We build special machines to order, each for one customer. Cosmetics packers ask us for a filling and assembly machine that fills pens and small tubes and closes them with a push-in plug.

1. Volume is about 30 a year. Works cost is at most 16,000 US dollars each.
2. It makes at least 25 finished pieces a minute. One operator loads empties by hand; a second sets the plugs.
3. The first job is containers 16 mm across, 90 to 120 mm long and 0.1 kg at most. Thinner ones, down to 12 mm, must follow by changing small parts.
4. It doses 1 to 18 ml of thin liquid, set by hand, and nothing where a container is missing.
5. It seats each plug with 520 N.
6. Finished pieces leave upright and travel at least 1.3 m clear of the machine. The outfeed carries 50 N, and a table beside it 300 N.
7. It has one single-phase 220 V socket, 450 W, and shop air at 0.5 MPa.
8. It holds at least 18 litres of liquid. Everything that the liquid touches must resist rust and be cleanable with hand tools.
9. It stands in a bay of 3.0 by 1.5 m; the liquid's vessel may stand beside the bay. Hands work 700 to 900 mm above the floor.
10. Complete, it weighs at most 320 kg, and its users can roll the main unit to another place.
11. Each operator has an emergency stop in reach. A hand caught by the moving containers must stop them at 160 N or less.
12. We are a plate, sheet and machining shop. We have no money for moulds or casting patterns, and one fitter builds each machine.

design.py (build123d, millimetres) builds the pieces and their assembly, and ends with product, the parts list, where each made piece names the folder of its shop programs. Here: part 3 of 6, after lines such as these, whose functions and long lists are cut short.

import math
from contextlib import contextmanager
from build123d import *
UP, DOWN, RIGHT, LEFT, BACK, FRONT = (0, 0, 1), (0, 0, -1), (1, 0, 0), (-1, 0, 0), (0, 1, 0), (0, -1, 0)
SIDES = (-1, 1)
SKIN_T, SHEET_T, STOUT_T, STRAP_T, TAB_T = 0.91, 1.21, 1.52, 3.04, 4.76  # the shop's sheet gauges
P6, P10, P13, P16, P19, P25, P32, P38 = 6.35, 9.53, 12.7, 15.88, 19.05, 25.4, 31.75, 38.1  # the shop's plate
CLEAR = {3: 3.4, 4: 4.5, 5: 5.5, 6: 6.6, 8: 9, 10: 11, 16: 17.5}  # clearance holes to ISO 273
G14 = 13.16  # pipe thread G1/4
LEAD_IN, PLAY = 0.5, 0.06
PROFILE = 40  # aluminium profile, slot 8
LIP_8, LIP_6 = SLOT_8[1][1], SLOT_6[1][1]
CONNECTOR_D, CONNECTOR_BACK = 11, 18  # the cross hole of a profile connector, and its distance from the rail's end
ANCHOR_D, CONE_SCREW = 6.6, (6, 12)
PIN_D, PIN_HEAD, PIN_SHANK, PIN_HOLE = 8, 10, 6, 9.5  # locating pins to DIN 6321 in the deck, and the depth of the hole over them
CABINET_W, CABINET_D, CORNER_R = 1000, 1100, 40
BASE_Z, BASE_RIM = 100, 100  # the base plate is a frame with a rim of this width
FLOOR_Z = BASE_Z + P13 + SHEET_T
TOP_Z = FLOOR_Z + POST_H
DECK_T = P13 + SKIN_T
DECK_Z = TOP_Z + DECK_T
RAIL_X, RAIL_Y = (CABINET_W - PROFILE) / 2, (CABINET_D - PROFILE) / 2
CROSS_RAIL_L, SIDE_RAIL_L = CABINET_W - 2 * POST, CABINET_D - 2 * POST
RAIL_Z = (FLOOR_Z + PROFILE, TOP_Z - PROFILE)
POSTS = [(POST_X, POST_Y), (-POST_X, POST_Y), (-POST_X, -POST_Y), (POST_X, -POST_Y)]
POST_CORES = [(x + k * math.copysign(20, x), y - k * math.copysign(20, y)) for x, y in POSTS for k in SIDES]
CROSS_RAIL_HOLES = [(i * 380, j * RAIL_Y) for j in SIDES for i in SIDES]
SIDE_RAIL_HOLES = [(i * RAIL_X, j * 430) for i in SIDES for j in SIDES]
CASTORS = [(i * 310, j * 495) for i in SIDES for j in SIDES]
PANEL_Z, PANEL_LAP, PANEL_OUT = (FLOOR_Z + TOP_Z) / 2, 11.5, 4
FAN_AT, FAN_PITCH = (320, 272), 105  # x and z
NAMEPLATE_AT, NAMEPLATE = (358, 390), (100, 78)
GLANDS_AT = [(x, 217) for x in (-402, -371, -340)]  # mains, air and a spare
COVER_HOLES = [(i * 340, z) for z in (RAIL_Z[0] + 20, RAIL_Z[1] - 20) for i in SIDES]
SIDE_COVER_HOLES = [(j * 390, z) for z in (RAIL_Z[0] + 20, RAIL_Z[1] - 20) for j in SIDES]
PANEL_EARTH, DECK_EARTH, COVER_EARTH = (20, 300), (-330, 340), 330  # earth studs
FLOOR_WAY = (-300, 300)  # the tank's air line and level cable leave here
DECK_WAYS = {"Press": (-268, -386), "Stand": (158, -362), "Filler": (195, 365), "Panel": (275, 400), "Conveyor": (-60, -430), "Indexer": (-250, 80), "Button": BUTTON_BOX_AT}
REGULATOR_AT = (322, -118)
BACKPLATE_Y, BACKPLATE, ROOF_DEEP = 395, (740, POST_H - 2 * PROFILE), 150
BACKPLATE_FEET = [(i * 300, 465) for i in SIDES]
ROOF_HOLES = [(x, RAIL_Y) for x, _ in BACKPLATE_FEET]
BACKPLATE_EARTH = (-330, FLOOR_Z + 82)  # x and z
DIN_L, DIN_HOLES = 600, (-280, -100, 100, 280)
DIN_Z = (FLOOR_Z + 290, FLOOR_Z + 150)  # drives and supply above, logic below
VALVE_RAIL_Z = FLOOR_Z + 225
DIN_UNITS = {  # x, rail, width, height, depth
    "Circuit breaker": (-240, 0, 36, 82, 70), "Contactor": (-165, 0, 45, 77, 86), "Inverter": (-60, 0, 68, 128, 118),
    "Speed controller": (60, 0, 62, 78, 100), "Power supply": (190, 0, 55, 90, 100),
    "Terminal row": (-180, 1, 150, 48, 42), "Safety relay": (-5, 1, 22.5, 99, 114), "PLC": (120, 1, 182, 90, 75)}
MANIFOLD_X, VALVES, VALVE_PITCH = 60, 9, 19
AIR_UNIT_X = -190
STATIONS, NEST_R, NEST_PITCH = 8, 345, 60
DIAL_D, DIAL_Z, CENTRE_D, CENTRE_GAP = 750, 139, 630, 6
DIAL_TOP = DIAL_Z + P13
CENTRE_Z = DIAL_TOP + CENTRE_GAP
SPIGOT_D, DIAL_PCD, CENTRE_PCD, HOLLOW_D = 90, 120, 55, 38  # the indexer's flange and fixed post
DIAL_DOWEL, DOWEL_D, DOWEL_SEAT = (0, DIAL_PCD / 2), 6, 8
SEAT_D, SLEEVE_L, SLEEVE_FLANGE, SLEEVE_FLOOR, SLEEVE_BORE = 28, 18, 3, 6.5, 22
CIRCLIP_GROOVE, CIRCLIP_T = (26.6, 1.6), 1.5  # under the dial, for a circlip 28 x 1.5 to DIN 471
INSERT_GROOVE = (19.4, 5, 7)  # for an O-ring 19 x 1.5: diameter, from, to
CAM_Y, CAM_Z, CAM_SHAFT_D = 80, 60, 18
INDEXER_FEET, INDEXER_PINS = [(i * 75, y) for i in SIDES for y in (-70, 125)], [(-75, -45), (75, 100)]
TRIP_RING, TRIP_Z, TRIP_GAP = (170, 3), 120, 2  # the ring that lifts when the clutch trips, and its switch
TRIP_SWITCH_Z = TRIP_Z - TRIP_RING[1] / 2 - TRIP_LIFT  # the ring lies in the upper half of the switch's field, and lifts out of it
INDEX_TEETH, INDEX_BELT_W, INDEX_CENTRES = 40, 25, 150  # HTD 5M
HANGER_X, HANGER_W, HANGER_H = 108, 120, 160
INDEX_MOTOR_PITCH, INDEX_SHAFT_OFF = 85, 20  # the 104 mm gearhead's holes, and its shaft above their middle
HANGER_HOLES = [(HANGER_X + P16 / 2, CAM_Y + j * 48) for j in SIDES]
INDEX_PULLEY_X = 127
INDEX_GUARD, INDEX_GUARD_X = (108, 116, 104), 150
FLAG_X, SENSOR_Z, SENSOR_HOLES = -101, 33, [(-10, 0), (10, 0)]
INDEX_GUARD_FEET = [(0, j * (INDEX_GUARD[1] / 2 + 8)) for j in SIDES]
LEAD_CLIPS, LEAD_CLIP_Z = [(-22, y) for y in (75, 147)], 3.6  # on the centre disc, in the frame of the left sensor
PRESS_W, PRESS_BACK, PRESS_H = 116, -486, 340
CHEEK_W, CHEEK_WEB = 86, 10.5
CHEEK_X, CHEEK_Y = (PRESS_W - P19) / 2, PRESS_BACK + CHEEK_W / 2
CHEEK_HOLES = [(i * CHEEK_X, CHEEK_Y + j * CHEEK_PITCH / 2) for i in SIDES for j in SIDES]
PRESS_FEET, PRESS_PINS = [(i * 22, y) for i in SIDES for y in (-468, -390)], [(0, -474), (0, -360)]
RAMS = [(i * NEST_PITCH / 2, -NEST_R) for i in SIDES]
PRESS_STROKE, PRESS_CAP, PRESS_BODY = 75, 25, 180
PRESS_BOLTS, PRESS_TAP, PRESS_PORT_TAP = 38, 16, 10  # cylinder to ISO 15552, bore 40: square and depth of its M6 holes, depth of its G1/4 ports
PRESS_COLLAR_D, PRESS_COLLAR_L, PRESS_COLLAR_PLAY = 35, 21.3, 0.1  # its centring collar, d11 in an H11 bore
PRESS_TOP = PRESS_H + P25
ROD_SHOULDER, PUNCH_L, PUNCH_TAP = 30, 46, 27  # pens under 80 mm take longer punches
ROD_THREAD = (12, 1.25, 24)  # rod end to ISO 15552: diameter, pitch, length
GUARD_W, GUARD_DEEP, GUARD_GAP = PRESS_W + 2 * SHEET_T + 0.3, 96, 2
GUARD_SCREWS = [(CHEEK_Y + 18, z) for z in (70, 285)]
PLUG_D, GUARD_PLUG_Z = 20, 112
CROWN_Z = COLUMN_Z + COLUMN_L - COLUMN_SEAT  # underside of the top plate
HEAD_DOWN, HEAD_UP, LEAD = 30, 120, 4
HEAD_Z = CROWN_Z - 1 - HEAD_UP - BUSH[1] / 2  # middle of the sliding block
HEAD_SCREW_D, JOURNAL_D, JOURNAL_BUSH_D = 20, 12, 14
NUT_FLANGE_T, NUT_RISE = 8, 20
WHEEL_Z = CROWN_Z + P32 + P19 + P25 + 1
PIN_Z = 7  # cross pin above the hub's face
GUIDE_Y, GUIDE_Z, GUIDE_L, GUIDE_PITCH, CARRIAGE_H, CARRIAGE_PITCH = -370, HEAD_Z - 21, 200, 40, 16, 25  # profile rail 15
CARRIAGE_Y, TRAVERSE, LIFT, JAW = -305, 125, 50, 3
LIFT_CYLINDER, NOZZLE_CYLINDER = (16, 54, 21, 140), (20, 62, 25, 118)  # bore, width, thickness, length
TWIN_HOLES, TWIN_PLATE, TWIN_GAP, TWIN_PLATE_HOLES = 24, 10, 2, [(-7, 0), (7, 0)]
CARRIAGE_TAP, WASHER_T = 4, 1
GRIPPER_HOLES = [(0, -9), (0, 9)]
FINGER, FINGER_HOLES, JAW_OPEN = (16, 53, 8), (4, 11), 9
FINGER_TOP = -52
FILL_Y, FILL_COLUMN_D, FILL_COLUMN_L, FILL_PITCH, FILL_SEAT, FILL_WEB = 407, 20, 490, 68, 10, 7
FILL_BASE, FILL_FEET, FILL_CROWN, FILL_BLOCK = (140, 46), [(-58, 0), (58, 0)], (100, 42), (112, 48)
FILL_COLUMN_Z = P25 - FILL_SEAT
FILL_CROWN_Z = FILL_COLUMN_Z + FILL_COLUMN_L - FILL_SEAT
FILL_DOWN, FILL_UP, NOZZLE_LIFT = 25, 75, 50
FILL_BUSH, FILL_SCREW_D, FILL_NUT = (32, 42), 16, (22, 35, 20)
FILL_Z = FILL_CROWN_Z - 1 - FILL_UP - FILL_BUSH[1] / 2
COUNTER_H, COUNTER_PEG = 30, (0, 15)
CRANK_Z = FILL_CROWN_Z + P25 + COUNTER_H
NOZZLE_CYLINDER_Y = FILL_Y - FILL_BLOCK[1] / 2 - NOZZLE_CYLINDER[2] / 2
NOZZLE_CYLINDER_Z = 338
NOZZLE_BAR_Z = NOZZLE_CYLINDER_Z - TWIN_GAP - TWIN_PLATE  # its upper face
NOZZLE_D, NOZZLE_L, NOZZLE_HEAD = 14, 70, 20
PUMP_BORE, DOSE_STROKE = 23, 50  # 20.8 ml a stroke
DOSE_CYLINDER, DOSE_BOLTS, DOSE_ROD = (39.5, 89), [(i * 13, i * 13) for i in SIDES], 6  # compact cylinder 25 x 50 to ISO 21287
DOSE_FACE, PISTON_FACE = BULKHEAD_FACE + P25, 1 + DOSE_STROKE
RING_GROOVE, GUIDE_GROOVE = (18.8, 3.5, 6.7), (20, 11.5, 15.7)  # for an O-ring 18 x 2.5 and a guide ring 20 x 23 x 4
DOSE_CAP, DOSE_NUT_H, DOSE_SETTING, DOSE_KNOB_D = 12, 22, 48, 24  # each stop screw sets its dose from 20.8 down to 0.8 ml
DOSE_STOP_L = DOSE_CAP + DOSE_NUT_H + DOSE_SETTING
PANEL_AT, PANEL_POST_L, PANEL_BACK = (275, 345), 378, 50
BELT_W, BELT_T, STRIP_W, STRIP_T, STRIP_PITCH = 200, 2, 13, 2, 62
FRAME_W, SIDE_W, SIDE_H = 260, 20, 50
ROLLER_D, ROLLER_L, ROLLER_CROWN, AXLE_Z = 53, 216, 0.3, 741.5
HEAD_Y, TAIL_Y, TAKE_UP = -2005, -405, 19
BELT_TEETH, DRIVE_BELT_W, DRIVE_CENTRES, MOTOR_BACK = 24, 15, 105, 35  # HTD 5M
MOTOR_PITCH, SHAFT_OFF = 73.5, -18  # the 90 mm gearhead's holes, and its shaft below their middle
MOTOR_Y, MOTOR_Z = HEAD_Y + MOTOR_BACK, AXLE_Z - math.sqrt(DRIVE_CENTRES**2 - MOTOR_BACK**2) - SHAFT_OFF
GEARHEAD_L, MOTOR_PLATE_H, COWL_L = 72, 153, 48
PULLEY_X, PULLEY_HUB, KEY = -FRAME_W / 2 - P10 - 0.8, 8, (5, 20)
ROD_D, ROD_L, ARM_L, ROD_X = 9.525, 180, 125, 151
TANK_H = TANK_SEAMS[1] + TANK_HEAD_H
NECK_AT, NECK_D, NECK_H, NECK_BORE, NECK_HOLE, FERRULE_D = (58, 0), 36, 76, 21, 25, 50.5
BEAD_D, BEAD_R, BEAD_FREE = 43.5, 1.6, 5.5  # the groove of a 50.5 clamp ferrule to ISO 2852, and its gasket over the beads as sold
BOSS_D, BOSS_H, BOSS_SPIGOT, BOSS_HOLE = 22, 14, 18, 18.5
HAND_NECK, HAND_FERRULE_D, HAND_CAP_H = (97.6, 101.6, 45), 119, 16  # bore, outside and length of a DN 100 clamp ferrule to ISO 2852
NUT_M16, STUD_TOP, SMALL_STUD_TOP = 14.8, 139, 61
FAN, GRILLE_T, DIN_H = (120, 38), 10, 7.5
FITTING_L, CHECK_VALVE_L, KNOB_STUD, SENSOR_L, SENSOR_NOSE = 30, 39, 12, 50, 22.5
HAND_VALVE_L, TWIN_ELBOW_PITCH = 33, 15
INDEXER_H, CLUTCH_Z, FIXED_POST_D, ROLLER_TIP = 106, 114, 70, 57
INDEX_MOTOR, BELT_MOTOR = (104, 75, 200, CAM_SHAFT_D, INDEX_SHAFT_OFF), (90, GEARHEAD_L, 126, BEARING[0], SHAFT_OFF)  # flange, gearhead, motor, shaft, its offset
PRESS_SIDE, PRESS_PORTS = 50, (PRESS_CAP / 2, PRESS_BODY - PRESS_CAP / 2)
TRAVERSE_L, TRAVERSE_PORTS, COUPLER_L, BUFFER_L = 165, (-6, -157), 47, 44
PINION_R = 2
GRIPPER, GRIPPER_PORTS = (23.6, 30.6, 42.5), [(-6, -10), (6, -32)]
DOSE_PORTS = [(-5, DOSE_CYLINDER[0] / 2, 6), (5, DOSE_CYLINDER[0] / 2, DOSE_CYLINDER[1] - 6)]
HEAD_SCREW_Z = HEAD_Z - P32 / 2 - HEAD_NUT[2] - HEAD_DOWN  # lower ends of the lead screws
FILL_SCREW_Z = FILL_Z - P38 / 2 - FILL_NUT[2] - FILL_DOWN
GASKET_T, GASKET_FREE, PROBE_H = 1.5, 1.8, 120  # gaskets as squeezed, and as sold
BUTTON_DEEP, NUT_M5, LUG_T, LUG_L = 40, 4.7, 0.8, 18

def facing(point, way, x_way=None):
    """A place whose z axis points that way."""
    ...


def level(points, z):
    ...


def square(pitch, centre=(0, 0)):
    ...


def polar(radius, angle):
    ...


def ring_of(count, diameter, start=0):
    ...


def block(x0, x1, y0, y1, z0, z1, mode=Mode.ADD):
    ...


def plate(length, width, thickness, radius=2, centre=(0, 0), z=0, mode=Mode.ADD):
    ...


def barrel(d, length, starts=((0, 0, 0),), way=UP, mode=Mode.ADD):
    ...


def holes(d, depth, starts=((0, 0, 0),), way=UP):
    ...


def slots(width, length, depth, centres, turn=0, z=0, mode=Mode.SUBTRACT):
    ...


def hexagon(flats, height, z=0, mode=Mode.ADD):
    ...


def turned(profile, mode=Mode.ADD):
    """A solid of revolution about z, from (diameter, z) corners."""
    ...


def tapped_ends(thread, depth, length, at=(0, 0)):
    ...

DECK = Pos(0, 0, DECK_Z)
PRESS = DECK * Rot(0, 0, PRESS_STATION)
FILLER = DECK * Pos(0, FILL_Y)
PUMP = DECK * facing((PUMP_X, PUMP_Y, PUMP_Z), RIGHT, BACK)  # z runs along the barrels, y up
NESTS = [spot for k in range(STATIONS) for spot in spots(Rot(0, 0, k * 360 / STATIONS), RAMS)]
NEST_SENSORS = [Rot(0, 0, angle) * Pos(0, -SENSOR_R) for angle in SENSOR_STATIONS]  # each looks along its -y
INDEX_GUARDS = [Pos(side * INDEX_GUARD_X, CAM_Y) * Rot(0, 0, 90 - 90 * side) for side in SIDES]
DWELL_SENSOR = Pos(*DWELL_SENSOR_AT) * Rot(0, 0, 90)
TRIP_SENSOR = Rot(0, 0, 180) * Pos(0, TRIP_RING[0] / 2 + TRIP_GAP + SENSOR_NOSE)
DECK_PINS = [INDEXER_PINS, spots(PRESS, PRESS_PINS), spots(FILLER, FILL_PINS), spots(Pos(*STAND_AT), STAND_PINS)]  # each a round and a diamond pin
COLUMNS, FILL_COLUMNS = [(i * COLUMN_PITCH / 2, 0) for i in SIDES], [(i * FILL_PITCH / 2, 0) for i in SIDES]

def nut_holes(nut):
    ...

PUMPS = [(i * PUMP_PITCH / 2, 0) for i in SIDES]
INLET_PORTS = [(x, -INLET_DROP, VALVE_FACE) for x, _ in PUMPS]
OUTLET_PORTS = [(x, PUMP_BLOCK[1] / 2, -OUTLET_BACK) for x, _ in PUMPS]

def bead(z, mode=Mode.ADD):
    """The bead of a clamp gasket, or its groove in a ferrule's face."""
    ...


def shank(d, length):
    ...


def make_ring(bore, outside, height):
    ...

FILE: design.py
def make_pen_counter():
    """A photoelectric sensor on its mounting rod, which runs along z."""
    with BuildPart() as sensor:
        barrel(ROD_D, 36, [(0, 0, -14)])
        plate(12, 32, 20, 2, z=-34)
        holes(7, 1, [(0, j * 6, -34) for j in SIDES])
    return sensor.part


# ================================================================ Bought pieces: drives
def make_indexer_housing():
    with BuildPart() as housing:
        plate(190, 240, INDEXER_H, 12, (0, 25))
        plate(130, 200, INDEXER_H - 28, 10, (0, 20), 14, Mode.SUBTRACT)
        holes(SPIGOT_D + PLAY, 14, [(0, 0, INDEXER_H)], DOWN)
        barrel(FIXED_POST_D, CENTRE_Z)
        holes(HOLLOW_D, CENTRE_Z)
        holes(CAM_SHAFT_D + PLAY, 190, [(-95, CAM_Y, CAM_Z)], RIGHT)
        holes(10, 20, level(INDEXER_FEET, 0))
        holes(PIN_D, PIN_HOLE, level(INDEXER_PINS, 0))
        holes(6, 14, level(ring_of(4, CENTRE_PCD, 45), CENTRE_Z), DOWN)
    return housing.part


def make_indexer_turret():
    bore, roof, top = FIXED_POST_D + PLAY, INDEXER_H - 14 - PLAY, INDEXER_H + PLAY
    with BuildPart() as turret:
        turned([(bore, 14), (SPIGOT_D, 14), (SPIGOT_D, roof - 8), (108, roof - 8), (108, roof), (SPIGOT_D, roof), (SPIGOT_D, top), (150, top), (150, CLUTCH_Z), (bore, CLUTCH_Z)])
        for x, y in ring_of(STATIONS, 2 * ROLLER_TIP, 180 / STATIONS):
            barrel(16, 15, [(x, y, CAM_Z)], (-x, -y, 0))
    return turret.part


def make_overload_clutch():
    """Between turret and dial: its balls leave their seats in a jam and lift the ring, and they fall back in one position only."""
    bore, spigot, (ring, thick) = FIXED_POST_D + PLAY, SPIGOT_D - 0.03, TRIP_RING
    with BuildPart() as clutch:
        turned([(bore, CLUTCH_Z), (150, CLUTCH_Z), (150, TRIP_Z - thick / 2), (ring, TRIP_Z - thick / 2), (ring, TRIP_Z + thick / 2), (150, TRIP_Z + thick / 2), (150, DIAL_Z),
                (spigot, DIAL_Z), (spigot, DIAL_Z + 9), (spigot - 2, DIAL_Z + 10), (bore, DIAL_Z + 10)])
        holes(8, 16, level(ring_of(6, DIAL_PCD), DIAL_Z), DOWN)
        holes(DOWEL_D, DOWEL_SEAT, [(*DIAL_DOWEL, DIAL_Z)], DOWN)
    return clutch.part


def key_size(shaft):
    """Width of a key to DIN 6885, and how far it stands out."""
    return (5, 2) if shaft <= 17 else (6, 2.5)


def keyed_end(shaft, back, length):
    """A shaft with its key; the pulley's hub begins at z = 0."""
    width, out = key_size(shaft)
    turned([(0, -back), (shaft, -back), (shaft, length - 0.6), (shaft - 1.2, length), (0, length)])
    block(0, shaft / 2 + out, -width / 2, width / 2, 2, length - 4)


def pulley_length(belt):
    return PULLEY_HUB + belt + 5


def make_indexer_cam():
    with BuildPart() as cam:
        barrel(60, 60, [(0, 0, -INDEX_PULLEY_X - 30)])
        with Locations((0, 0, -INDEX_PULLEY_X)):
            Torus(CAM_Y, ROLLER_TIP + 1.5, mode=Mode.SUBTRACT)
        barrel(30, 130 - PLAY, [(0, 0, -INDEX_PULLEY_X - 65 + PLAY / 2)])
        keyed_end(CAM_SHAFT_D, INDEX_PULLEY_X - FLAG_X + P10 + 1, pulley_length(INDEX_BELT_W))
    return cam.part

def gearmotor(size):
    """Its flange lies on z = 0, the motor behind it."""
    side, head, length, shaft, off = size
    end = -head - length
    plate(side, side, head - 13, 7, z=13 - head)
    plate(side - 2, side - 2, 1, 7, z=12 - head)
    plate(side, side, 12, 7, z=-head)
    turned([(0, end), (side - 6, end), (side + 2, end + 4), (side + 2, end + COWL_L), (side - 2, end + COWL_L), (side - 2, -head), (0, -head)])
    for x, y in ring_of(3, side):  # the cowl's screws
        barrel(6, 3, [(x, y, end + COWL_L - 12)], (x, y, 0))
    barrel(6, 2, [(side / 2, -side / 4, 6 - head)], RIGHT)  # the screw in the motor's flange
    holes(7, 3, level(ring_of(12, 0.7 * side) + ring_of(6, 0.35 * side), end))  # the cowl's air inlets
    barrel(12, 6, [(0, 3 - side / 2, -head - 25)], FRONT)  # the lead leaves here
    barrel(34, 3, [(0, off, 0)])
    holes(shaft + PLAY, 43, [(0, off, 3)], DOWN)
    holes(40 + 1, 12 + PLAY, [(0, off, -15 + PLAY / 2)], DOWN)


def motor_shaft(size, gap, belt):
    """With its output gear; the gap lies between the flange and the pulley."""
    with BuildPart() as shaft:
        keyed_end(size[3], gap + 38, pulley_length(belt))
        barrel(40, 12, [(0, 0, -gap - 15)], DOWN)
    return shaft.part


def make_index_motor():
    with BuildPart() as motor:
        gearmotor(INDEX_MOTOR)
        holes(8, 18, level(square(INDEX_MOTOR_PITCH), 0), DOWN)
    return motor.part


def make_index_motor_shaft():
    return motor_shaft(INDEX_MOTOR, INDEX_PULLEY_X - HANGER_X, INDEX_BELT_W)


def make_belt_motor():
    with BuildPart() as motor:
        gearmotor(BELT_MOTOR)
        holes(CLEAR[6], GEARHEAD_L, level(square(MOTOR_PITCH), 0), DOWN)
    return motor.part


def make_rating_plate():
    """It lies on the belt motor's body."""
    radius = BELT_MOTOR[0] / 2 - 1
    with BuildPart() as label:
        with BuildSketch(Plane.XZ.rotated((0, 0, 45))):
            with Locations((radius, -GEARHEAD_L - 7)):
                Rectangle(0.5, 45, align=(Align.MIN, Align.MAX))
        revolve(axis=Axis.Z, revolution_arc=45)
    return label.part


def make_belt_motor_shaft():
    return motor_shaft(BELT_MOTOR, -PULLEY_X - FRAME_W / 2, DRIVE_BELT_W)


def pitch_radius(teeth):
    return teeth * 5 / (2 * math.pi)


def make_pulley(teeth, belt, bore, flanged=True):
    """HTD 5M; the keyway lies towards +x, the set screw towards +y."""
    tip, length, (width, out) = pitch_radius(teeth) - 0.572, pulley_length(belt), key_size(bore)
    with BuildPart() as pulley:
        with BuildSketch(Plane.XY.offset(PULLEY_HUB)):
            Circle(tip)
            with PolarLocations(tip, teeth):
                RectangleRounded(4.4, 3.3, 1.4, mode=Mode.SUBTRACT)
        extrude(amount=length - PULLEY_HUB)
        if flanged:
            barrel(2 * tip + 5, 1.5, [(0, 0, PULLEY_HUB), (0, 0, length - 1.5)])
        barrel(bore + 12, PULLEY_HUB)
        holes(bore, length)
        block(0, bore / 2 + out + 0.3, -width / 2, width / 2, 0, length, Mode.SUBTRACT)
        holes(5, bore, [(0, 0, PULLEY_HUB / 2)], BACK)
    return pulley.part


def make_toothed_belt(teeth, width, centres):
    """Round two equal pulleys, at the origin and at x = centres."""
    radius, wrap = pitch_radius(teeth), teeth * 2.5

    def along(s, out):
        far, s = divmod(s, centres + wrap)
        x, y = polar(radius + out, 90 - math.degrees(max(s - centres, 0) / radius))
        x += min(s, centres)
        return (centres - x, -y) if far else (x, y)

    tooth = [(-1.65, -0.572), (-1.1, -2.2), (0, -2.6), (1.1, -2.2), (1.65, -0.572)]
    with BuildPart() as belt:
        with BuildSketch():
            with Locations((centres / 2, 0)):
                SlotCenterToCenter(centres, 2 * (radius + 1.168))
            Polygon(*[along(5 * k + 2.5 + u, out) for k in range(round(teeth + centres / 2.5)) for u, out in tooth][::-1], align=None, mode=Mode.SUBTRACT)
        extrude(amount=width / 2, both=True)
    return belt.part


def band(inside, thick, width):
    """A loop round both rollers; x runs from the head to the tail."""
    with BuildPart() as loop:
        with BuildSketch():
            SlotCenterToCenter(TAIL_Y - HEAD_Y, inside + 2 * thick)
            SlotCenterToCenter(TAIL_Y - HEAD_Y, inside, mode=Mode.SUBTRACT)
        extrude(amount=width / 2, both=True)
    return loop.part


def make_conveyor_belt():
    return band(ROLLER_D, BELT_T, BELT_W)


def make_lane_rib():
    return band(ROLLER_D + 2 * BELT_T, STRIP_T, STRIP_W)


# ================================================================ Bought pieces: slides and their setting
def make_column(d, length, thread):
    with BuildPart() as column:
        turned([(0, 0), (d - 2, 0), (d, 1), (d, length - 1), (d - 2, length), (0, length)])
        tapped_ends(thread, 2.5 * thread, length)
    return column.part


def make_ball_bushing(shaft, size):
    d, length = size
    with BuildPart() as bushing:
        turned([(shaft + 0.04, -length / 2), (d - 1, -length / 2), (d, 0.5 - length / 2), (d, length / 2 - 0.5), (d - 1, length / 2), (shaft + 0.04, length / 2)])
    return bushing.part


def make_flanged_bush():
    with BuildPart() as bush:
        turned([(JOURNAL_D + 0.04, -10), (JOURNAL_BUSH_D - 0.6, -10), (JOURNAL_BUSH_D, -9.5), (JOURNAL_BUSH_D, 0), (20, 0), (20, 1), (JOURNAL_D + 0.04, 1)])
    return bush.part


def lead_screw(d, end, stop, crown, hub):
    """Stands on its lower end; its collar stops the nut, and runs under the bush in the top plate."""
    shoulder, top = crown - 1.1 - end, hub + 16 - end
    with BuildPart() as screw:
        turned([(0, 0), (d - 2, 0), (d, 1), (d, stop - end), (d + 4, stop - end), (d + 4, shoulder), (JOURNAL_D, shoulder), (JOURNAL_D, top - 0.6), (JOURNAL_D - 1.2, top), (0, top)])
        holes(6, 15)
        holes(4, JOURNAL_D, [(-JOURNAL_D / 2, 0, hub + PIN_Z - end)], RIGHT)
    return screw.part


def make_head_screw():
    return lead_screw(HEAD_SCREW_D, HEAD_SCREW_Z, HEAD_Z + HEAD_UP - P32 / 2 + NUT_RISE, CROWN_Z, WHEEL_Z)


def make_filler_screw():
    return lead_screw(FILL_SCREW_D, FILL_SCREW_Z, FILL_Z + FILL_UP - P38 / 2 + NUT_RISE, FILL_CROWN_Z, CRANK_Z)


def make_lead_nut(screw, size):
    """Its flange seats upward on z = 0."""
    body, rim, reach = size
    with BuildPart() as nut:
        barrel(body, reach + NUT_RISE, [(0, 0, -reach)])
        barrel(rim, NUT_FLANGE_T, way=DOWN)
        holes(screw + 0.1, reach + NUT_RISE, [(0, 0, -reach)])
        holes(CLEAR[3], NUT_FLANGE_T, level(nut_holes(size), 0), DOWN)
    return nut.part


def pinned_hub():
    holes(JOURNAL_D + 0.03, 17)
    holes(4, 40, [(-20, 0, PIN_Z)], RIGHT)


def make_handwheel():
    with BuildPart() as wheel:
        turned([(0, 0), (26, 0), (28, 15), (62, 18), (66, 15), (77, 15), (80, 18), (80, 24), (77, 27), (66, 27), (62, 23), (0, 21)])
        holes(18, 14, level(ring_of(3, 44, 125), 14))
        with Locations((*polar(33, 65), 27)):
            Cone(6, 8.5, 34, align=(Align.CENTER, Align.CENTER, Align.MIN))
        pinned_hub()
    return wheel.part


def make_crank():
    with BuildPart() as crank:
        barrel(26, 22)
        slots(14, 46, 6, [(-16, 0)], z=16, mode=Mode.ADD)
        barrel(11, 36, [(-32, 0, 22)])
        pinned_hub()
    return crank.part


def make_position_counter():
    with BuildPart() as counter:
        plate(33, 47, COUNTER_H, 8, (0, 7))
        holes(JOURNAL_D + PLAY, COUNTER_H)
        barrel(5, 5, [(*COUNTER_PEG, 0)], DOWN)
        plate(22, 7, 1, 1, (0, 22), COUNTER_H - 1, Mode.SUBTRACT)  # window
    return counter.part


LEVER_STUD = 16


def make_clamping_lever():
    with BuildPart() as lever:
        turned([*shank(6, LEVER_STUD), (13, 0), (13, 6), (18.5, 6), (16, 26), (0, 26)])
        with BuildSketch(Plane.XZ):
            Polygon((0, 14), (63, 32), (63, 39), (0, 25), align=None)
        extrude(amount=5, both=True)
    return lever.part


GUIDE_HOLES = [(k * GUIDE_PITCH, 0) for k in range(-2, 3)]


def rail_section(play, length, mode):
    """A 15 mm profile rail along x, with a ball groove in each flank."""
    half = [(7.5 + play, 0), (7.5 + play, 5.8 + play), (6.3 + play, 7), (7.5 + play, 8.2 - play), (7.5 + play, 10 + play)]
    with BuildSketch(Plane.YZ) as section:
        Polygon(*half, *[(-y, z) for y, z in half[::-1]], align=None)
    extrude(section.sketch, amount=length / 2, both=True, mode=mode)


def make_guide_rail():
    with BuildPart() as rail:
        rail_section(0, GUIDE_L, Mode.ADD)
        holes(3.5, 10, level(GUIDE_HOLES, 0))
        holes(6, 4.5, level(GUIDE_HOLES, 10), DOWN)
    return rail.part


def make_guide_carriage():
    with BuildPart() as carriage:
        block(-29.4, 29.4, -16, 16, 4, CARRIAGE_H)
        rail_section(0.03, 60, Mode.SUBTRACT)
        holes(3, CARRIAGE_TAP, level(square(CARRIAGE_PITCH), CARRIAGE_H), DOWN)
    return carriage.part


def make_shock_absorber():
    """Drawn pressed home; its nose lies on z = 0."""
    with BuildPart() as buffer:
        turned([(0, 0), (6.6, 0), (6.6, 4), (8, 4.7), (8, BUFFER_L), (0, BUFFER_L)])
        slots(1.2, 7, 1.5, [(0, 0)], z=BUFFER_L - 1.5)
    return buffer.part


# ================================================================ Bought pieces: cylinders and grippers
def press_cap():
    plate(PRESS_SIDE, PRESS_SIDE, PRESS_CAP, 5)
    holes(G14, PRESS_PORT_TAP, [(0, -PRESS_SIDE / 2, PRESS_CAP / 2)], BACK)


def make_press_cylinder_head():
    with BuildPart() as cap:
        press_cap()
        barrel(PRESS_COLLAR_D - PRESS_COLLAR_PLAY, PRESS_COLLAR_L, way=DOWN)
        holes(16 + PLAY, PRESS_COLLAR_L + PRESS_CAP, [(0, 0, -PRESS_COLLAR_L)])
        holes(6, PRESS_TAP, level(square(PRESS_BOLTS), 0))
    return cap.part


def make_press_cylinder_cap():
    with BuildPart() as cap:
        press_cap()
    return cap.part


def make_press_rod():
    with BuildPart() as rod:
        barrel(ROD_THREAD[0], ROD_THREAD[2], [(0, 0, -ROD_SHOULDER)], DOWN)
        barrel(16, ROD_SHOULDER + PRESS_BODY - PRESS_CAP, [(0, 0, -ROD_SHOULDER)])
        barrel(40 - PLAY, PRESS_BODY - 2 * PRESS_CAP - PRESS_STROKE, [(0, 0, PRESS_BODY - PRESS_CAP)], DOWN)
    return rod.part


def twin_axes(size, z):
    return [(i * (size[0] / 2 + 4.5), 0, z) for i in SIDES]


def twin_ports(size):
    return [(size[1] / 2, -5.5, size[3] - 15), (size[1] / 2, 5.5, size[3] - 68)]


def make_twin_cylinder(size, stroke, screws_z):
    """Its rods leave downward at z = 0."""
    bore, width, thick, length = size
    with BuildPart() as body:
        plate(width, thick, length, 2)
        holes(bore / 2 + PLAY, length - 10, twin_axes(size, 0))
        holes(bore, stroke + 12, twin_axes(size, length - 10), DOWN)
        holes(CLEAR[4], thick, [(0, -thick / 2, screws_z + j * TWIN_HOLES / 2) for j in SIDES], BACK)
        holes(5, 5, twin_ports(size), LEFT)
        holes(4, length, [(i * (width / 2 - 5), 1 - thick / 2, 0) for i in SIDES])  # grooves for the reed switches
    return body.part


def make_twin_rods(size):
    bore, width, thick, length = size
    with BuildPart() as rods:
        plate(width - 2, thick - 1, TWIN_PLATE, 2, z=-TWIN_GAP - TWIN_PLATE)
        barrel(bore / 2, length - 10, twin_axes(size, -TWIN_GAP))
        barrel(bore - PLAY, 12, twin_axes(size, length - 10), DOWN)
        holes(4, TWIN_PLATE, level(TWIN_PLATE_HOLES, -TWIN_GAP), DOWN)
    return rods.part


def make_traverse_cylinder():
    """To ISO 6432; its shoulder lies on z = 0."""
    with BuildPart() as body:
        barrel(16, 17)
        barrel(17.3, TRAVERSE_L, way=DOWN)
        plate(20, 20, 12, 4, z=-12)
        plate(20, 20, 16, 4, z=-TRAVERSE_L)
        holes(6 + PLAY, 30, [(0, 0, 17)], DOWN)
        holes(16, TRAVERSE + 10, [(0, 0, -12)], DOWN)
        holes(5, 5, [(10, 0, z) for z in TRAVERSE_PORTS], LEFT)
    return body.part


def make_traverse_rod():
    with BuildPart() as rod:
        barrel(6, TRAVERSE + 50, [(0, 0, 38)], DOWN)
        barrel(16 - PLAY, 10, [(0, 0, -12 - TRAVERSE)], DOWN)
    return rod.part


def make_rod_coupler():
    with BuildPart() as coupler:
        turned([*shank(6, 9), (10, 0), (10, 12), (17, 14), (17, 32), (11, 34), (11, COUPLER_L), (0, COUPLER_L)])
        hexagon(11, 5)
        holes(6, 12, [(0, 0, COUPLER_L)], DOWN)
    return coupler.part


def make_dosing_cylinder():
    side, length = DOSE_CYLINDER
    with BuildPart() as body:
        plate(side, side, length, 4)
        holes(10 + PLAY, DOSE_CAP)
        holes(25, length - 2 * DOSE_CAP, [(0, 0, DOSE_CAP)])
        holes(8, DOSE_CAP, [(0, 0, length)], DOWN)
        holes(4.2, length, level(DOSE_BOLTS, 0))
        holes(5, 5, DOSE_PORTS, FRONT)
    return body.part


def make_dosing_rod():
    with BuildPart() as rod:
        barrel(10, DOSE_STROKE + DOSE_CAP + DOSE_ROD, [(0, 0, -DOSE_ROD)])
        barrel(25 - PLAY, DOSE_CYLINDER[1] - 2 * DOSE_CAP - DOSE_STROKE, [(0, 0, DOSE_STROKE + DOSE_CAP)])
        holes(6, 12, [(0, 0, -DOSE_ROD)])
        for side in SIDES:  # spanner flats
            block(side * 4.5, side * 5, -5, 5, -DOSE_ROD, -1, Mode.SUBTRACT)
    return rod.part


def make_gripper():
    """Hangs from z = 0; its jaws run along y."""
    width, deep, height = GRIPPER
    with BuildPart() as body:
        plate(width, deep, height, 2, z=-height)
        block(-7, 7, -19, 19, -50, -height)
        block(-4.03, 4.03, -15, 15, -48.03, -43.47, Mode.SUBTRACT)
        for side in SIDES:
            block(-4.03, 4.03, side * (JAW_OPEN - 5 - JAW), side * JAW_OPEN, -50, -48, Mode.SUBTRACT)
        holes(2 + PLAY, 4, [(0, 0, -43.47)])
        holes(4, 8, level(GRIPPER_HOLES, 0), DOWN)
        holes(5, 5, [(-width / 2, y, z) for y, z in GRIPPER_PORTS], RIGHT)
    return body.part


def make_gripper_pinion():
    """It keeps the two jaws in step."""
    with BuildPart() as pinion:
        turned([(0, -48), (2 * PINION_R, -48), (2 * PINION_R, -43.5), (2, -43.5), (2, -39.6), (0, -39.6)])
    return pinion.part


def make_gripper_jaw():
    with BuildPart() as jaw:
        block(PINION_R + 0.05, 4, -3, 14, -48.01, -43.5)  # its rack
        block(-4, 4, 10, 14, -48, -43.5)
        block(-4, 4, JAW_OPEN - 5, JAW_OPEN, -67, -48.01)
        holes(3, 5, [(0, JAW_OPEN, FINGER_TOP - x) for x in FINGER_HOLES], FRONT)
    return jaw.part


# ================================================================ Bought pieces: product side
def make_o_ring(bore, cord):
    with BuildPart() as ring:
        Torus((bore + cord) / 2, cord / 2)
    return ring.part


def make_guide_ring():
    with BuildPart() as ring:
        add(make_ring(GUIDE_GROOVE[0], PUMP_BORE - 0.04, 4))
        block(0, PUMP_BORE, -0.75, 0.75, 0, 4, Mode.SUBTRACT)
    return ring.part


def make_check_valve():
    with BuildPart() as valve:
        turned([*shank(G14, 8), (16, 0), (16, 26), (12, 27), (12, CHECK_VALVE_L), (0, CHECK_VALVE_L)])
        hexagon(17, 12)
        holes(5, CHECK_VALVE_L + 8, [(0, 0, -8)])
    return valve.part


def make_dose_knob():
    with BuildPart() as knob:
        turned([*shank(8, DOSE_STOP_L), (16, 0), (16, 10), (DOSE_KNOB_D, 10), (DOSE_KNOB_D, 17), (DOSE_KNOB_D - 2, 18), (0, 18)])
        holes(2, 8, level(ring_of(20, DOSE_KNOB_D + 1), 10))
    return knob.part


def make_relief_valve():
    with BuildPart() as valve:
        turned([*shank(G14, 8), (14, 0), (14, 48), (8, 50), (8, 62), (0, 62)])
        hexagon(17, 10)
    return valve.part


def make_hand_valve():
    """A mini ball valve, drawn open; its handle lies towards -x."""
    with BuildPart() as valve:
        turned([*shank(G14, 9), (0, 0)])
        hexagon(20, HAND_VALVE_L)
        barrel(8, 19, [(0, 0, 12)], LEFT)
        block(-27, -19, -3, 3, 0, 24)
        holes(8, HAND_VALVE_L + 9, [(0, 0, -9)])
        holes(G14, 9, [(0, 0, HAND_VALVE_L)], DOWN)
    return valve.part


def make_tank_gauge():
    with BuildPart() as gauge:
        turned([*shank(G14, 10), (12, 0), (12, 8), (49, 8), (49, 35.5), (46, 35.5), (46, 33.5), (0, 33.5)])
        plate(14, 14, 8)
        block(-4, 18, -0.6, 0.6, 33.5, 34.5)  # its pointer
    return gauge.part


def ferrule_rim(d, neck, way):
    """Corners of a clamp flange to ISO 2852, from its face on z = 0 down the 20 degree cone to its neck."""
    return [(d, 0), (d, way * 2.85), (neck, way * (2.85 + (d - neck) / 2 * math.tan(math.radians(20))))]


def make_hand_hole_ferrule():
    bore, outside, length = HAND_NECK
    with BuildPart() as ferrule:
        turned([(bore, 0), *ferrule_rim(HAND_FERRULE_D, outside, -1), (outside, -length), (bore, -length)])
    return ferrule.part


def make_hand_hole_cap():
    with BuildPart() as cap:
        rim = ferrule_rim(HAND_FERRULE_D, HAND_NECK[1], 1)
        turned([(G14, 0), *rim, (BOSS_D, rim[-1][1]), (BOSS_D, HAND_CAP_H), (G14, HAND_CAP_H)])
    return cap.part


def make_ferrule_gasket():
    with BuildPart() as gasket:
        add(make_ring(NECK_BORE, FERRULE_D, GASKET_FREE))
        for side in SIDES:
            bead(GASKET_FREE / 2 + side * (BEAD_FREE / 2 - BEAD_R))
    return gasket.part


def make_level_probe():
    """Its ferrule lies on z = 0."""
    with BuildPart() as probe:
        turned([(0, -TANK_H), (10, -TANK_H), (10, 0), (FERRULE_D, 0), (FERRULE_D, 2.85), (NECK_D, 5.5), (NECK_D, 60), (34, 62), (34, PROBE_H), (0, PROBE_H)])
        bead(0, Mode.SUBTRACT)
    return probe.part


def make_level_head():
    with BuildPart() as head:
        turned([(0, 0), (56, 0), (70, 8), (70, 84), (0, 84)])
        for z in (20, 40, 60):
            turned([(69, z), (74, z + 1), (74, z + 7), (69, z + 8)])
    return head.part


def make_level_cap():
    with BuildPart() as cap:
        turned([(0, 84), (70, 84), (70, 108), (62, 118), (0, 120)])
    return cap.part


def clamp_half(d, side):
    """About the middle of the gasket between two ferrules of that diameter."""
    face, r = GASKET_T / 2, d / 2
    turned([(d - 8.5, -8), (d + 11.5, -8), (d + 11.5, 8), (d - 8.5, 8), (d - 8.5, face + 4.4), (d, face + 2.85), (d + 1, 0), (d, -face - 2.85), (d - 8.5, -face - 4.4)])
    block(r + 3, r + 23, -9, 9, -7, 7)
    block(-r - 13, -r - 3, -6, 6, -7, 7)
    block(-r - 15, r + 25, 0, side * d, -8, 8, Mode.INTERSECT)


def make_ferrule_clamp(d):
    with BuildPart() as clamp:
        clamp_half(d, -1)
        barrel(8, 41, [(d / 2 + 16, -32, 0)], BACK)
        block(d / 2 + 2, d / 2 + 30, -44, -30, -2, 2)
    return clamp.part


def make_ferrule_clamp_jaw(d):
    with BuildPart() as jaw:
        clamp_half(d, 1)
        holes(8, 9, [(d / 2 + 16, 0, 0)], BACK)
    return jaw.part


# ================================================================ Where the pieces lie, in the order of assembly
AT, BODIES, JOINS, STEPS = {}, {"frame": []}, [], [[]]


def towards(frame, way=UP):
    """A direction of a frame, as the machine has it."""
    return [round(v, 6) for v in (frame * Pos(*way)).position - frame.position]


def point(frame, *at):
    return list((frame * Pos(*at)).position)


def put(name, places, way=None, travel=60, on="frame", **more):
    """Notes the copies of a piece, their body and their step. Without a way each comes down its own z axis."""
    copies = [f"{name}-{len(AT.get(name, [])) + k + 1}" for k in range(len(places))]
    AT.setdefault(name, []).extend(places)
    BODIES.setdefault(on, []).extend(copies)
    ways = [list(way or towards(at)) for at in places]
    for k, each in enumerate(ways):
        if each not in ways[:k]:
            STEPS[-1].append({"put": [copy for copy, its in zip(copies, ways) if its == each], "from": each, "travel": travel, **more})
    return copies


def spread(frame, points, way=UP, x_way=None):
    return [frame * facing(p, way, x_way) for p in points]


def screws(kind, d, length, frame, points, way=UP, on="frame", locked=None, **more):
    """The points are where the heads bear, and the heads look that way. Unless told, set screws and all on moving bodies take thread lock."""
    lock = "with thread lock " * (kind == "Set" or on != "frame" if locked is None else locked)
    return put(f"{kind} screw {lock}{'' if kind == 'Tapping' else 'M'}{d}x{length}", spread(frame, points, way), travel=length + 15, on=on, **more)


@contextmanager
def aside(name, way=UP, travel=400, **more):
    """What is put within is built aside, and then comes in as one."""
    STEPS.append([])
    yield
    steps = STEPS.pop()
    STEPS[-1] += [{"group": name, "steps": steps}, {"put": ["@" + name], **(more or {"from": list(way), "travel": travel})}]


@contextmanager
def together(way=UP, travel=200):
    """The parts of one bought unit."""
    STEPS.append([])
    yield
    parts = [copy for step in STEPS.pop() for copy in step["put"]]
    STEPS[-1].append({"put": parts, "from": list(way), "travel": travel})


def join(kind, copies, others):
    JOINS.extend([copy, others[k % len(others)], kind] for k, copy in enumerate(copies))


WORLD, FLIP = Pos(), Rot(0, 180, 0)
UNDER_DECK = -DECK_T


def put_connectors(rail, length):
    """The rail's x points out of the cabinet. The anchors' heads slide into the grooves of the posts."""
    ends = [(j * PROFILE / 2, z, way) for j in SIDES for z, way in ((0, DOWN), (length, UP))]
    barrels = [rail * facing((0, y, z - way[2] * CONNECTOR_BACK), RIGHT, way) for y, z, way in ends]
    put("Connector barrel", barrels, travel=PROFILE)
    put("Connector anchor", [rail * facing((0, y, z), way, RIGHT) for y, z, way in ends], travel=30)
    put("Connector screw", [at * Pos(0, 0, ANCHOR_D / 2 + CONE_SCREW[1]) for at in barrels], travel=25)


def build_rails(z, way):
    """Four rails with their slot nuts and connectors; the way is the side that is screwed."""
    seat, come = z + way[2] * (PROFILE - LIP_8), (0, 0, -way[2])
    for side in SIDES:
        with aside(f"cross rail {side} {way[2]}", come, 100):
            rail = facing((-CROSS_RAIL_L / 2, side * RAIL_Y, z), RIGHT, (0, side, 0))
            put("Cross rail", [rail], UP)
            put("Slot nut M8", spread(WORLD, [(x, y, seat) for x, y in CROSS_RAIL_HOLES if y * side > 0], way, RIGHT), RIGHT, CROSS_RAIL_L)
            if side > 0:
                put("Slot nut M8", spread(WORLD, [(x, CABINET_D / 2 - LIP_8, at) for x, at in COVER_HOLES if abs(at - z) < PROFILE], BACK, RIGHT), RIGHT, CROSS_RAIL_L)
            if side > 0 and way == UP:
                put("Slot nut M8", spread(WORLD, level(ROOF_HOLES, z - PROFILE + LIP_8), DOWN, RIGHT), RIGHT, CROSS_RAIL_L)
            put_connectors(rail, CROSS_RAIL_L)
        with aside(f"side rail {side} {way[2]}", come, 100):
            rail = facing((side * RAIL_X, -SIDE_RAIL_L / 2, z), BACK, (side, 0, 0))
            put("Side rail", [rail], UP)
            put("Slot nut M8", spread(WORLD, [(x, y, seat) for x, y in SIDE_RAIL_HOLES if x * side > 0], way, BACK), BACK, SIDE_RAIL_L)
            covered = [(side * (CABINET_W / 2 - LIP_8), y, at) for y, at in SIDE_COVER_HOLES if abs(at - z) < PROFILE]
            put("Slot nut M8", spread(WORLD, covered, (side, 0, 0), BACK), BACK, SIDE_RAIL_L)
            put_connectors(rail, SIDE_RAIL_L)


def din_frame(x, z, way=BACK):
    """On the face of a rail of the backplate; y runs up."""
    y = BACKPLATE_Y + (STOUT_T + DIN_H if way == BACK else -DIN_H)
    return facing((x, y, z), way, LEFT if way == BACK else RIGHT)


VALVE_ISLAND, AIR_UNIT = din_frame(MANIFOLD_X, VALVE_RAIL_Z, FRONT), din_frame(AIR_UNIT_X, VALVE_RAIL_Z, FRONT)
FRONT_Y, EARTH_AT = -RAIL_Y - PANEL_OUT, (BACKPLATE_EARTH[0], BACKPLATE_Y, BACKPLATE_EARTH[1])
EARTH_LUG = Pos(0, STOUT_T + NUT_M5) * facing(EARTH_AT, BACK, LEFT)
PANEL_LUG = facing((PANEL_EARTH[0], FRONT_Y + SHEET_T + NUT_M5, PANEL_EARTH[1]), BACK, RIGHT)
DECK_LUG = facing((*DECK_EARTH, TOP_Z), DOWN, RIGHT)
COVERS = [facing((0, CABINET_D / 2, PANEL_Z), BACK, LEFT), *[facing((side * CABINET_W / 2, 0, PANEL_Z), (side, 0, 0), BACK) for side in SIDES]]  # rear, left, right
COVER_LUGS = [facing(point(cover, COVER_EARTH, 0, -NUT_M5), towards(cover, DOWN), Vector(DOWN).cross(Vector(towards(cover, DOWN)))) for cover in COVERS]
PLUG_AT = (-120, 470)


def put_earth_stud(lug, t):
    """Through a sheet of that thickness, which is bare round the hole."""
    screws("Cap", 5, 16, lug, [(0, 0, -NUT_M5 - t)], DOWN)
    for name, z in (("Nut M5", -NUT_M5), ("Earth lug", 0), ("Lock washer", LUG_T), ("Nut M5", 2 * LUG_T)):
        put(name, [lug * Pos(0, 0, z)], travel=20)


def build_controls():
    put("Backplate", [facing((0, BACKPLATE_Y, FLOOR_Z + BACKPLATE[1] / 2), BACK, RIGHT)])
    frames = [din_frame(0, z) * Pos(0, 0, -DIN_H) for z in DIN_Z] + [din_frame(0, VALVE_RAIL_Z, FRONT) * Pos(0, 0, -DIN_H)]
    rails = put("DIN rail", frames)
    for frame in frames:
        screws("Tapping", 4.2, 9.5, frame, [(x, 0, 1) for x in DIN_HOLES])
    for name, (x, row, *_) in DIN_UNITS.items():
        join("snap", put(name, [din_frame(x, DIN_Z[row])]), [rails[row]])
    join("snap", put("Valve island", [VALVE_ISLAND]) + put("Air service unit", [AIR_UNIT]), rails[2:])
    put_earth_stud(EARTH_LUG, STOUT_T)


def build_front_panel():
    panel = put("Front panel", [facing((0, FRONT_Y, PANEL_Z), BACK, RIGHT)])
    fan = facing((FAN_AT[0], FRONT_Y, FAN_AT[1]), FRONT, RIGHT)
    put("Fan", [fan * Pos(0, 0, -SHEET_T) * FLIP])
    put("Fan filter", [fan])
    screws("Button", 4, 16, fan, level(square(FAN_PITCH), GRILLE_T - 2.5))
    join("glue", put("Nameplate", [facing((NAMEPLATE_AT[0], FRONT_Y, NAMEPLATE_AT[1]), FRONT, RIGHT)]), panel)
    for name, (x, z) in zip(("Mains gland", "Air inlet", "Spare gland"), GLANDS_AT):
        put(name, [facing((x, FRONT_Y, z), FRONT, RIGHT)])
        put("Thin nut M16", [facing((x, FRONT_Y + SHEET_T, z), BACK, RIGHT)])
    put_earth_stud(PANEL_LUG, SHEET_T)


def build_cabinet():
    put("Base plate", [Pos(0, 0, BASE_Z)])
    floor = put("Floor sheet", [Pos(0, 0, BASE_Z + P13)])
    join("press", put("Grommet", [Pos(*FLOOR_WAY, BASE_Z + P13)]), floor)
    build_rails(RAIL_Z[0], DOWN)
    screws("Button", 8, 25, WORLD, level(CROSS_RAIL_HOLES + SIDE_RAIL_HOLES, BASE_Z), DOWN)
    put("Corner post", [Pos(x, y, FLOOR_Z) * Rot(0, 0, 90 * k) for k, (x, y) in enumerate(POSTS)], travel=100)
    screws("Button", 8, 30, WORLD, level(POST_CORES, BASE_Z), DOWN)
    for k, at in enumerate(POSTS):
        with aside(f"foot {k + 1}", DOWN, 60):
            with together():
                put("Cabinet foot", [Pos(*at)])
                put("Foot pad", [Pos(*at)])
            put("Nut M16", [Pos(*at, BASE_Z - NUT_M16)])
    for x, y in CASTORS:
        with together(DOWN, 40):
            for name in ("Castor fork", "Castor wheel"):
                put(name, [Pos(x, y, BASE_Z) * Rot(0, 0, math.copysign(90, -y))])
    with aside("controls", travel=550):
        build_controls()
    screws("Cap", 6, 16, WORLD, level(BACKPLATE_FEET, FLOOR_Z + STOUT_T), path=[[0, 0, 150], [0, 200, 0]])
    with aside("front panel", travel=550):
        build_front_panel()


def build_covers():
    for k, (cover, lug) in enumerate(zip(COVERS, COVER_LUGS)):
        name, t, places = ("Side cover", SHEET_T, SIDE_COVER_HOLES) if k else ("Service cover", STOUT_T, COVER_HOLES)
        with aside(f"cover {k + 1}", towards(cover), 60):
            put(name, [cover])
            put_earth_stud(lug, t)
        screws("Button", 8, 12, cover, [(along, z - PANEL_Z, t) for along, z in places])


def belt_frames(start, end, way, teeth):
    """The belt and its two pulleys, turned so that the teeth mesh; start and end are where the hubs begin."""
    run = Vector(end) - Vector(start)
    belt = facing(start, way, run)
    return belt, belt * Rot(0, 0, 90 + 180 / teeth), belt * Pos(run.length, 0) * Rot(0, 0, 90 + (run.length - 2.5) * 72 / teeth + 45)


INDEX_BELT, INDEX_MOTOR_SHAFT, CAMSHAFT = belt_frames(*[(INDEX_PULLEY_X, CAM_Y, DECK_Z + CAM_Z - down) for down in (INDEX_CENTRES, 0)], RIGHT, INDEX_TEETH)
DRIVE_BELT, BELT_MOTOR_SHAFT, DRIVE_SHAFT = belt_frames((PULLEY_X, MOTOR_Y, MOTOR_Z + SHAFT_OFF), (PULLEY_X, HEAD_Y, AXLE_Z), LEFT, BELT_TEETH)
HANGER = DECK * facing((HANGER_X, CAM_Y, CAM_Z - INDEX_CENTRES - INDEX_SHAFT_OFF), RIGHT, BACK)


def put_pulley(name, frame, bore, on):
    put(name, [frame], on=on)
    screws("Set", 5, 6, frame, [(0, bore / 2 + 6, PULLEY_HUB / 2)], BACK, on)


def put_sensor(name, frame, screw, bracket="Sensor bracket", height=SENSOR_Z):
    """A bracket at the frame's origin, with a sensor that looks along -y."""
    kind, length, under = screw
    with aside(f"{name} {len(AT.get(name, [])) + 1}", travel=height + 70):
        put(bracket, [frame])
        put(name, [frame * facing((0, -SENSOR_NOSE, height), BACK, RIGHT)])
        put("Thin nut M12", [frame * facing((0, P13 / 2, height), BACK, RIGHT)])
    screws(kind, 5, length, frame, level(SENSOR_HOLES, -under), DOWN)

def build_deck():
    deck = put("Deck plate", [Pos(0, 0, TOP_Z)])
    for first, second in DECK_PINS:  # the diamond pin bears across the line between the two
        across = Vector(UP).cross(Vector(second) - Vector(first))
        join("press", put("Locating pin", [DECK * Pos(*first, -SKIN_T)]) + put("Diamond pin", [DECK * facing((*second, -SKIN_T), UP, across)]), deck)
    put("Deck skin", [DECK * Pos(0, 0, -SKIN_T)])
    for way, at in DECK_WAYS.items():
        join("press", put(f"{way} deck seal", [DECK * Pos(*at)]), deck)
    build_rails(RAIL_Z[1], UP)
    screws("Button", 8, 25, DECK, level(CROSS_RAIL_HOLES + SIDE_RAIL_HOLES, 0))
    put("Earth lug", [DECK_LUG], travel=20)
    put("Lock washer", [DECK_LUG * Pos(0, 0, LUG_T)], travel=20)
    screws("Cap", 5, 12, DECK_LUG, [(0, 0, 2 * LUG_T)])
    with together():
        put("Indexer housing", [DECK])
        put("Indexer turret", [DECK], on="dial")
        put("Overload clutch", [DECK], on="dial")
        put("Indexer cam", [CAMSHAFT], on="camshaft")
    screws("Cap", 10, 30, DECK, level(INDEXER_FEET, UNDER_DECK), DOWN)
    flag = DECK * facing((FLAG_X, CAM_Y, CAM_Z), LEFT, FRONT)
    put("Dwell flag", [flag], on="camshaft")
    screws("Set", 5, 6, flag, [(0, CAM_SHAFT_D / 2 + 6, P10 / 2)], BACK, "camshaft")
    put_sensor("Dwell switch", DECK * DWELL_SENSOR, ("Cap", 25, DECK_T))
    put_sensor("Trip switch", DECK * TRIP_SENSOR, ("Cap", 25, DECK_T), "Trip bracket", TRIP_SWITCH_Z)
    with aside("index drive", DOWN, 200):
        put("Motor hanger", [HANGER])
        with together(LEFT):
            put("Index motor", [HANGER])
            put("Index motor shaft", [INDEX_MOTOR_SHAFT], on="index motor shaft")
        screws("Cap", 8, 30, HANGER, level(square(INDEX_MOTOR_PITCH), P16))
        put_pulley("Index motor pulley", INDEX_MOTOR_SHAFT, CAM_SHAFT_D, "index motor shaft")
    screws("Cap", 8, 30, DECK, level(HANGER_HOLES, 0))
    put_pulley("Index pulley", CAMSHAFT, CAM_SHAFT_D, "camshaft")
    # The belt is endless: it goes down the slot beside the pulleys, is hung on the upper one, and slides on to the lower, which has no flanges
    put("Index belt", [INDEX_BELT * Pos(0, 0, (pulley_length(INDEX_BELT_W) + PULLEY_HUB) / 2)], in_place="wound")
    for guard in INDEX_GUARDS:
        put("Index guard", [DECK * guard * Pos(0, 0, INDEX_GUARD[2]) * FLIP], UP, 120)
        screws("Button", 4, 12, DECK * guard, level(INDEX_GUARD_FEET, SHEET_T))
    put("Panel post", [DECK * Pos(*PANEL_AT)])
    screws("Cap", 8, 30, DECK, [(*PANEL_AT, UNDER_DECK)], DOWN)
    put("Tank regulator", [DECK * Pos(*REGULATOR_AT)])


def build_dial():
    join("press", put("Dial dowel", [DECK * Pos(*DIAL_DOWEL, DIAL_Z)], on="dial"), ["Overload clutch-1"])
    with aside("dial", travel=200):
        put("Dial", [DECK * Pos(0, 0, DIAL_Z)], on="dial")
        sleeves = put("Nest sleeve", spread(DECK, level(NESTS, DIAL_TOP)), on="dial")
        join("snap", put("Nest circlip", spread(DECK, level(NESTS, DIAL_Z - CIRCLIP_GROOVE[1])), DOWN, 20, "dial"), sleeves)
        for k, at in enumerate(spread(DECK, level(NESTS, DIAL_TOP + SLEEVE_FLANGE))):
            with aside(f"insert {k + 1}", travel=40):
                insert = put("Nest insert", [at], on="dial")
                ring = put("Insert ring", [at * Pos(0, 0, -sum(INSERT_GROOVE[1:]) / 2)], DOWN, 20, "dial")
            join("press", insert + [sleeves[k]], ring)
    screws("Button", 8, 25, DECK, level(ring_of(6, DIAL_PCD), DIAL_TOP), on="dial")
    with aside("centre disc", travel=200):
        disc = put("Centre disc", [DECK * Pos(0, 0, CENTRE_Z)])
        join("glue", put("Lead clip", [DECK * NEST_SENSORS[1] * Pos(*at, CENTRE_Z + P6) for at in LEAD_CLIPS]), disc)
        for frame in NEST_SENSORS:
            put_sensor("Nest sensor", DECK * Pos(0, 0, CENTRE_Z + P6) * frame, ("Button", 16, P6))
    screws("Button", 6, 16, DECK, level(ring_of(4, CENTRE_PCD, 45), CENTRE_Z + P6))


PRESS_CYLINDERS = [PRESS * Pos(*ram, PRESS_TOP) for ram in RAMS]
PRESS_FITTINGS = [cylinder * facing((0, -PRESS_SIDE / 2, PRESS_PORTS[0]), FRONT, RIGHT) for cylinder in PRESS_CYLINDERS]
PRESS_ELBOWS = [cylinder * facing((0, -PRESS_SIDE / 2, PRESS_PORTS[1]), FRONT, DOWN) for cylinder in PRESS_CYLINDERS]


def build_press_frame():
    with aside("press frame"):
        put("Press foot", [PRESS * Pos(0, CHEEK_Y)])
        put("Press cheek", spread(PRESS, [(i * CHEEK_X, CHEEK_Y, P19) for i in SIDES], LEFT, UP), UP)
        screws("Cap", 8, 30, PRESS, level(CHEEK_HOLES, P19 - CHEEK_WEB), DOWN)
        for side, at in zip(("left", "right"), spread(PRESS, level(RAMS, P19))):
            with aside(f"{side} anvil", travel=40):
                put("Anvil", [at])
                put("Thin nut M16", [at], DOWN, 30)
    screws("Cap", 8, 35, PRESS, level(PRESS_FEET, P19))


def build_press_head():
    with aside("press head", travel=200):
        put("Press head", [PRESS * Pos(0, CHEEK_Y, PRESS_H)])
        for cylinder, ram in zip(PRESS_CYLINDERS, ("left ram", "right ram")):
            with together(travel=80):
                put("Press cylinder head", [cylinder])
                put("Press cylinder barrel", [cylinder * Pos(0, 0, PRESS_CAP)])
                put("Press cylinder cap", [cylinder * Pos(0, 0, PRESS_BODY - PRESS_CAP)])
                put("Press rod", [cylinder], on=ram)
            screws("Cap", 6, 35, cylinder, level(square(PRESS_BOLTS), -P25), DOWN)
            put("Press punch", [cylinder * Pos(0, 0, -ROD_SHOULDER - PUNCH_L)], DOWN, on=ram)
        put("Straight throttle", PRESS_FITTINGS)
        put("Throttle elbow G1/4", PRESS_ELBOWS)
    screws("Cap", 8, 30, PRESS, level(CHEEK_HOLES, PRESS_H + CHEEK_WEB))
    back = PRESS_BACK - GUARD_GAP - SHEET_T
    guard = put("Press guard", [PRESS * facing((0, back, (PRESS_TOP + SHEET_T) / 2), BACK, RIGHT)], towards(PRESS, FRONT), 100)
    for side in SIDES:
        screws("Button", 4, 10, PRESS, [(side * GUARD_W / 2, y, z) for y, z in GUARD_SCREWS], (side, 0, 0))
    join("snap", put("White plug", [PRESS * facing((0, back, GUARD_PLUG_Z), FRONT)]), guard)


def put_bushings(name, frame, columns, size, body):
    put(name, spread(frame, level(columns, 0)), travel=size[1], on=body)
    for side, (x, _) in zip(SIDES, columns):
        screws("Set", 5, 6, frame, [(x + side * (size[0] / 2 + 6), 0, 0)], (side, 0, 0), body)


def put_lead_screw(name, frame, end, seat, nut, turn, body):
    """The screw and its nut come up through the sliding block, whose underside is the seat."""
    with together(DOWN, 450):
        put(f"{name} screw", [frame * Pos(0, 0, end)], on=f"{body} screw")
        put(f"{name} nut", [frame * Pos(0, 0, seat) * Rot(0, 0, turn)], on=body)
    screws("Cap", 3, 16, frame * Rot(0, 0, turn), level(nut_holes(nut), seat - NUT_FLANGE_T), DOWN, body)
    put("Stop washer", [frame * Pos(0, 0, end - 5)], DOWN, on=f"{body} screw")
    screws("Cap", 6, 16, frame, [(0, 0, end - 5)], DOWN, f"{body} screw")


def put_hub(name, frame, on):
    hub = put(name, [frame], on=on)
    join("press", put("Spring pin 4x24", [frame * facing((-12, 0, PIN_Z), RIGHT)], on=on), hub)


NOZZLE_LIFT_AT = DECK * Pos(0, NOZZLE_CYLINDER_Y, NOZZLE_CYLINDER_Z)
NOZZLE_ELBOWS = spread(NOZZLE_LIFT_AT, twin_ports(NOZZLE_CYLINDER), RIGHT, UP)
NOZZLES = [(x, NEST_R) for x, _ in RAMS]
NOZZLE_VALVES = spread(DECK, level(NOZZLES, NOZZLE_BAR_Z + NOZZLE_HEAD))


def build_filler():
    with aside("filler stand"):
        put("Filler base", [FILLER])
        put("Filler column", spread(FILLER, level(FILL_COLUMNS, FILL_COLUMN_Z)))
        screws("Cap", 8, 25, FILLER, level(FILL_COLUMNS, FILL_COLUMN_Z - FILL_WEB), DOWN)
    screws("Cap", 8, 40, FILLER, level(FILL_FEET, P25))
    with aside("filler slide", travel=300):
        put("Filler block", [FILLER * Pos(0, 0, FILL_Z - P38 / 2)], on="filler")
        put_bushings("Filler bushing", FILLER * Pos(0, 0, FILL_Z), FILL_COLUMNS, FILL_BUSH, "filler")
        put_lead_screw("Filler", FILLER, FILL_SCREW_Z, FILL_Z - P38 / 2, FILL_NUT, 30, "filler")
        with together(FRONT, 60):
            put("Nozzle cylinder", [NOZZLE_LIFT_AT], on="filler")
            put("Nozzle rods", [NOZZLE_LIFT_AT], on="nozzles")
        screws("Cap", 4, 35, DECK, [(0, NOZZLE_CYLINDER_Y - NOZZLE_CYLINDER[2] / 2, FILL_Z + j * TWIN_HOLES / 2) for j in SIDES], FRONT, "filler")
        put("Elbow M5", NOZZLE_ELBOWS, on="filler")
        with aside("nozzle bar", DOWN, 120):
            put("Nozzle bar", [DECK * Pos(0, NOZZLE_CYLINDER_Y, NOZZLE_BAR_Z - P19)], on="nozzles")
            put("Nozzle", spread(DECK, level(NOZZLES, NOZZLE_BAR_Z)), travel=90, on="nozzles")
            for x, y in NOZZLES:
                screws("Set", 4, 8, DECK, [(x + math.copysign(NOZZLE_D / 2 - 0.02 + 8, x), y, NOZZLE_BAR_Z - P19 / 2)], (math.copysign(1, x), 0, 0), "nozzles")
            put("Nozzle valve", NOZZLE_VALVES, on="nozzles")
        screws("Cap", 4, 25, DECK * Pos(0, NOZZLE_CYLINDER_Y), level(TWIN_PLATE_HOLES, NOZZLE_BAR_Z - P19), DOWN, "nozzles")
    with aside("filler crown", travel=120):
        crown = put("Filler crown", [FILLER * Pos(0, 0, FILL_CROWN_Z)])
        join("press", put("Flanged bush", [FILLER * Pos(0, 0, FILL_CROWN_Z) * FLIP]), crown)
    screws("Cap", 8, 25, FILLER, level(FILL_COLUMNS, FILL_CROWN_Z + FILL_SEAT + FILL_WEB))
    put("Position counter", [FILLER * Pos(0, 0, FILL_CROWN_Z + P25)])
    put_hub("Crank", FILLER * Pos(0, 0, CRANK_Z), "filler screw")


LANES = ("front", "rear")
DOSE_CYLINDERS = [PUMP * Pos(*at, DOSE_FACE) for at in PUMPS]
DOSE_KNOBS = [cylinder * Pos(0, 0, DOSE_CYLINDER[1] - DOSE_CAP + DOSE_STOP_L) for cylinder in DOSE_CYLINDERS]
DOSE_ELBOWS = [elbow for cylinder in DOSE_CYLINDERS for elbow in spread(cylinder, DOSE_PORTS, BACK, UP)]
INLETS, OUTLETS = spread(PUMP, INLET_PORTS, DOWN, RIGHT), spread(PUMP, OUTLET_PORTS, BACK, RIGHT)
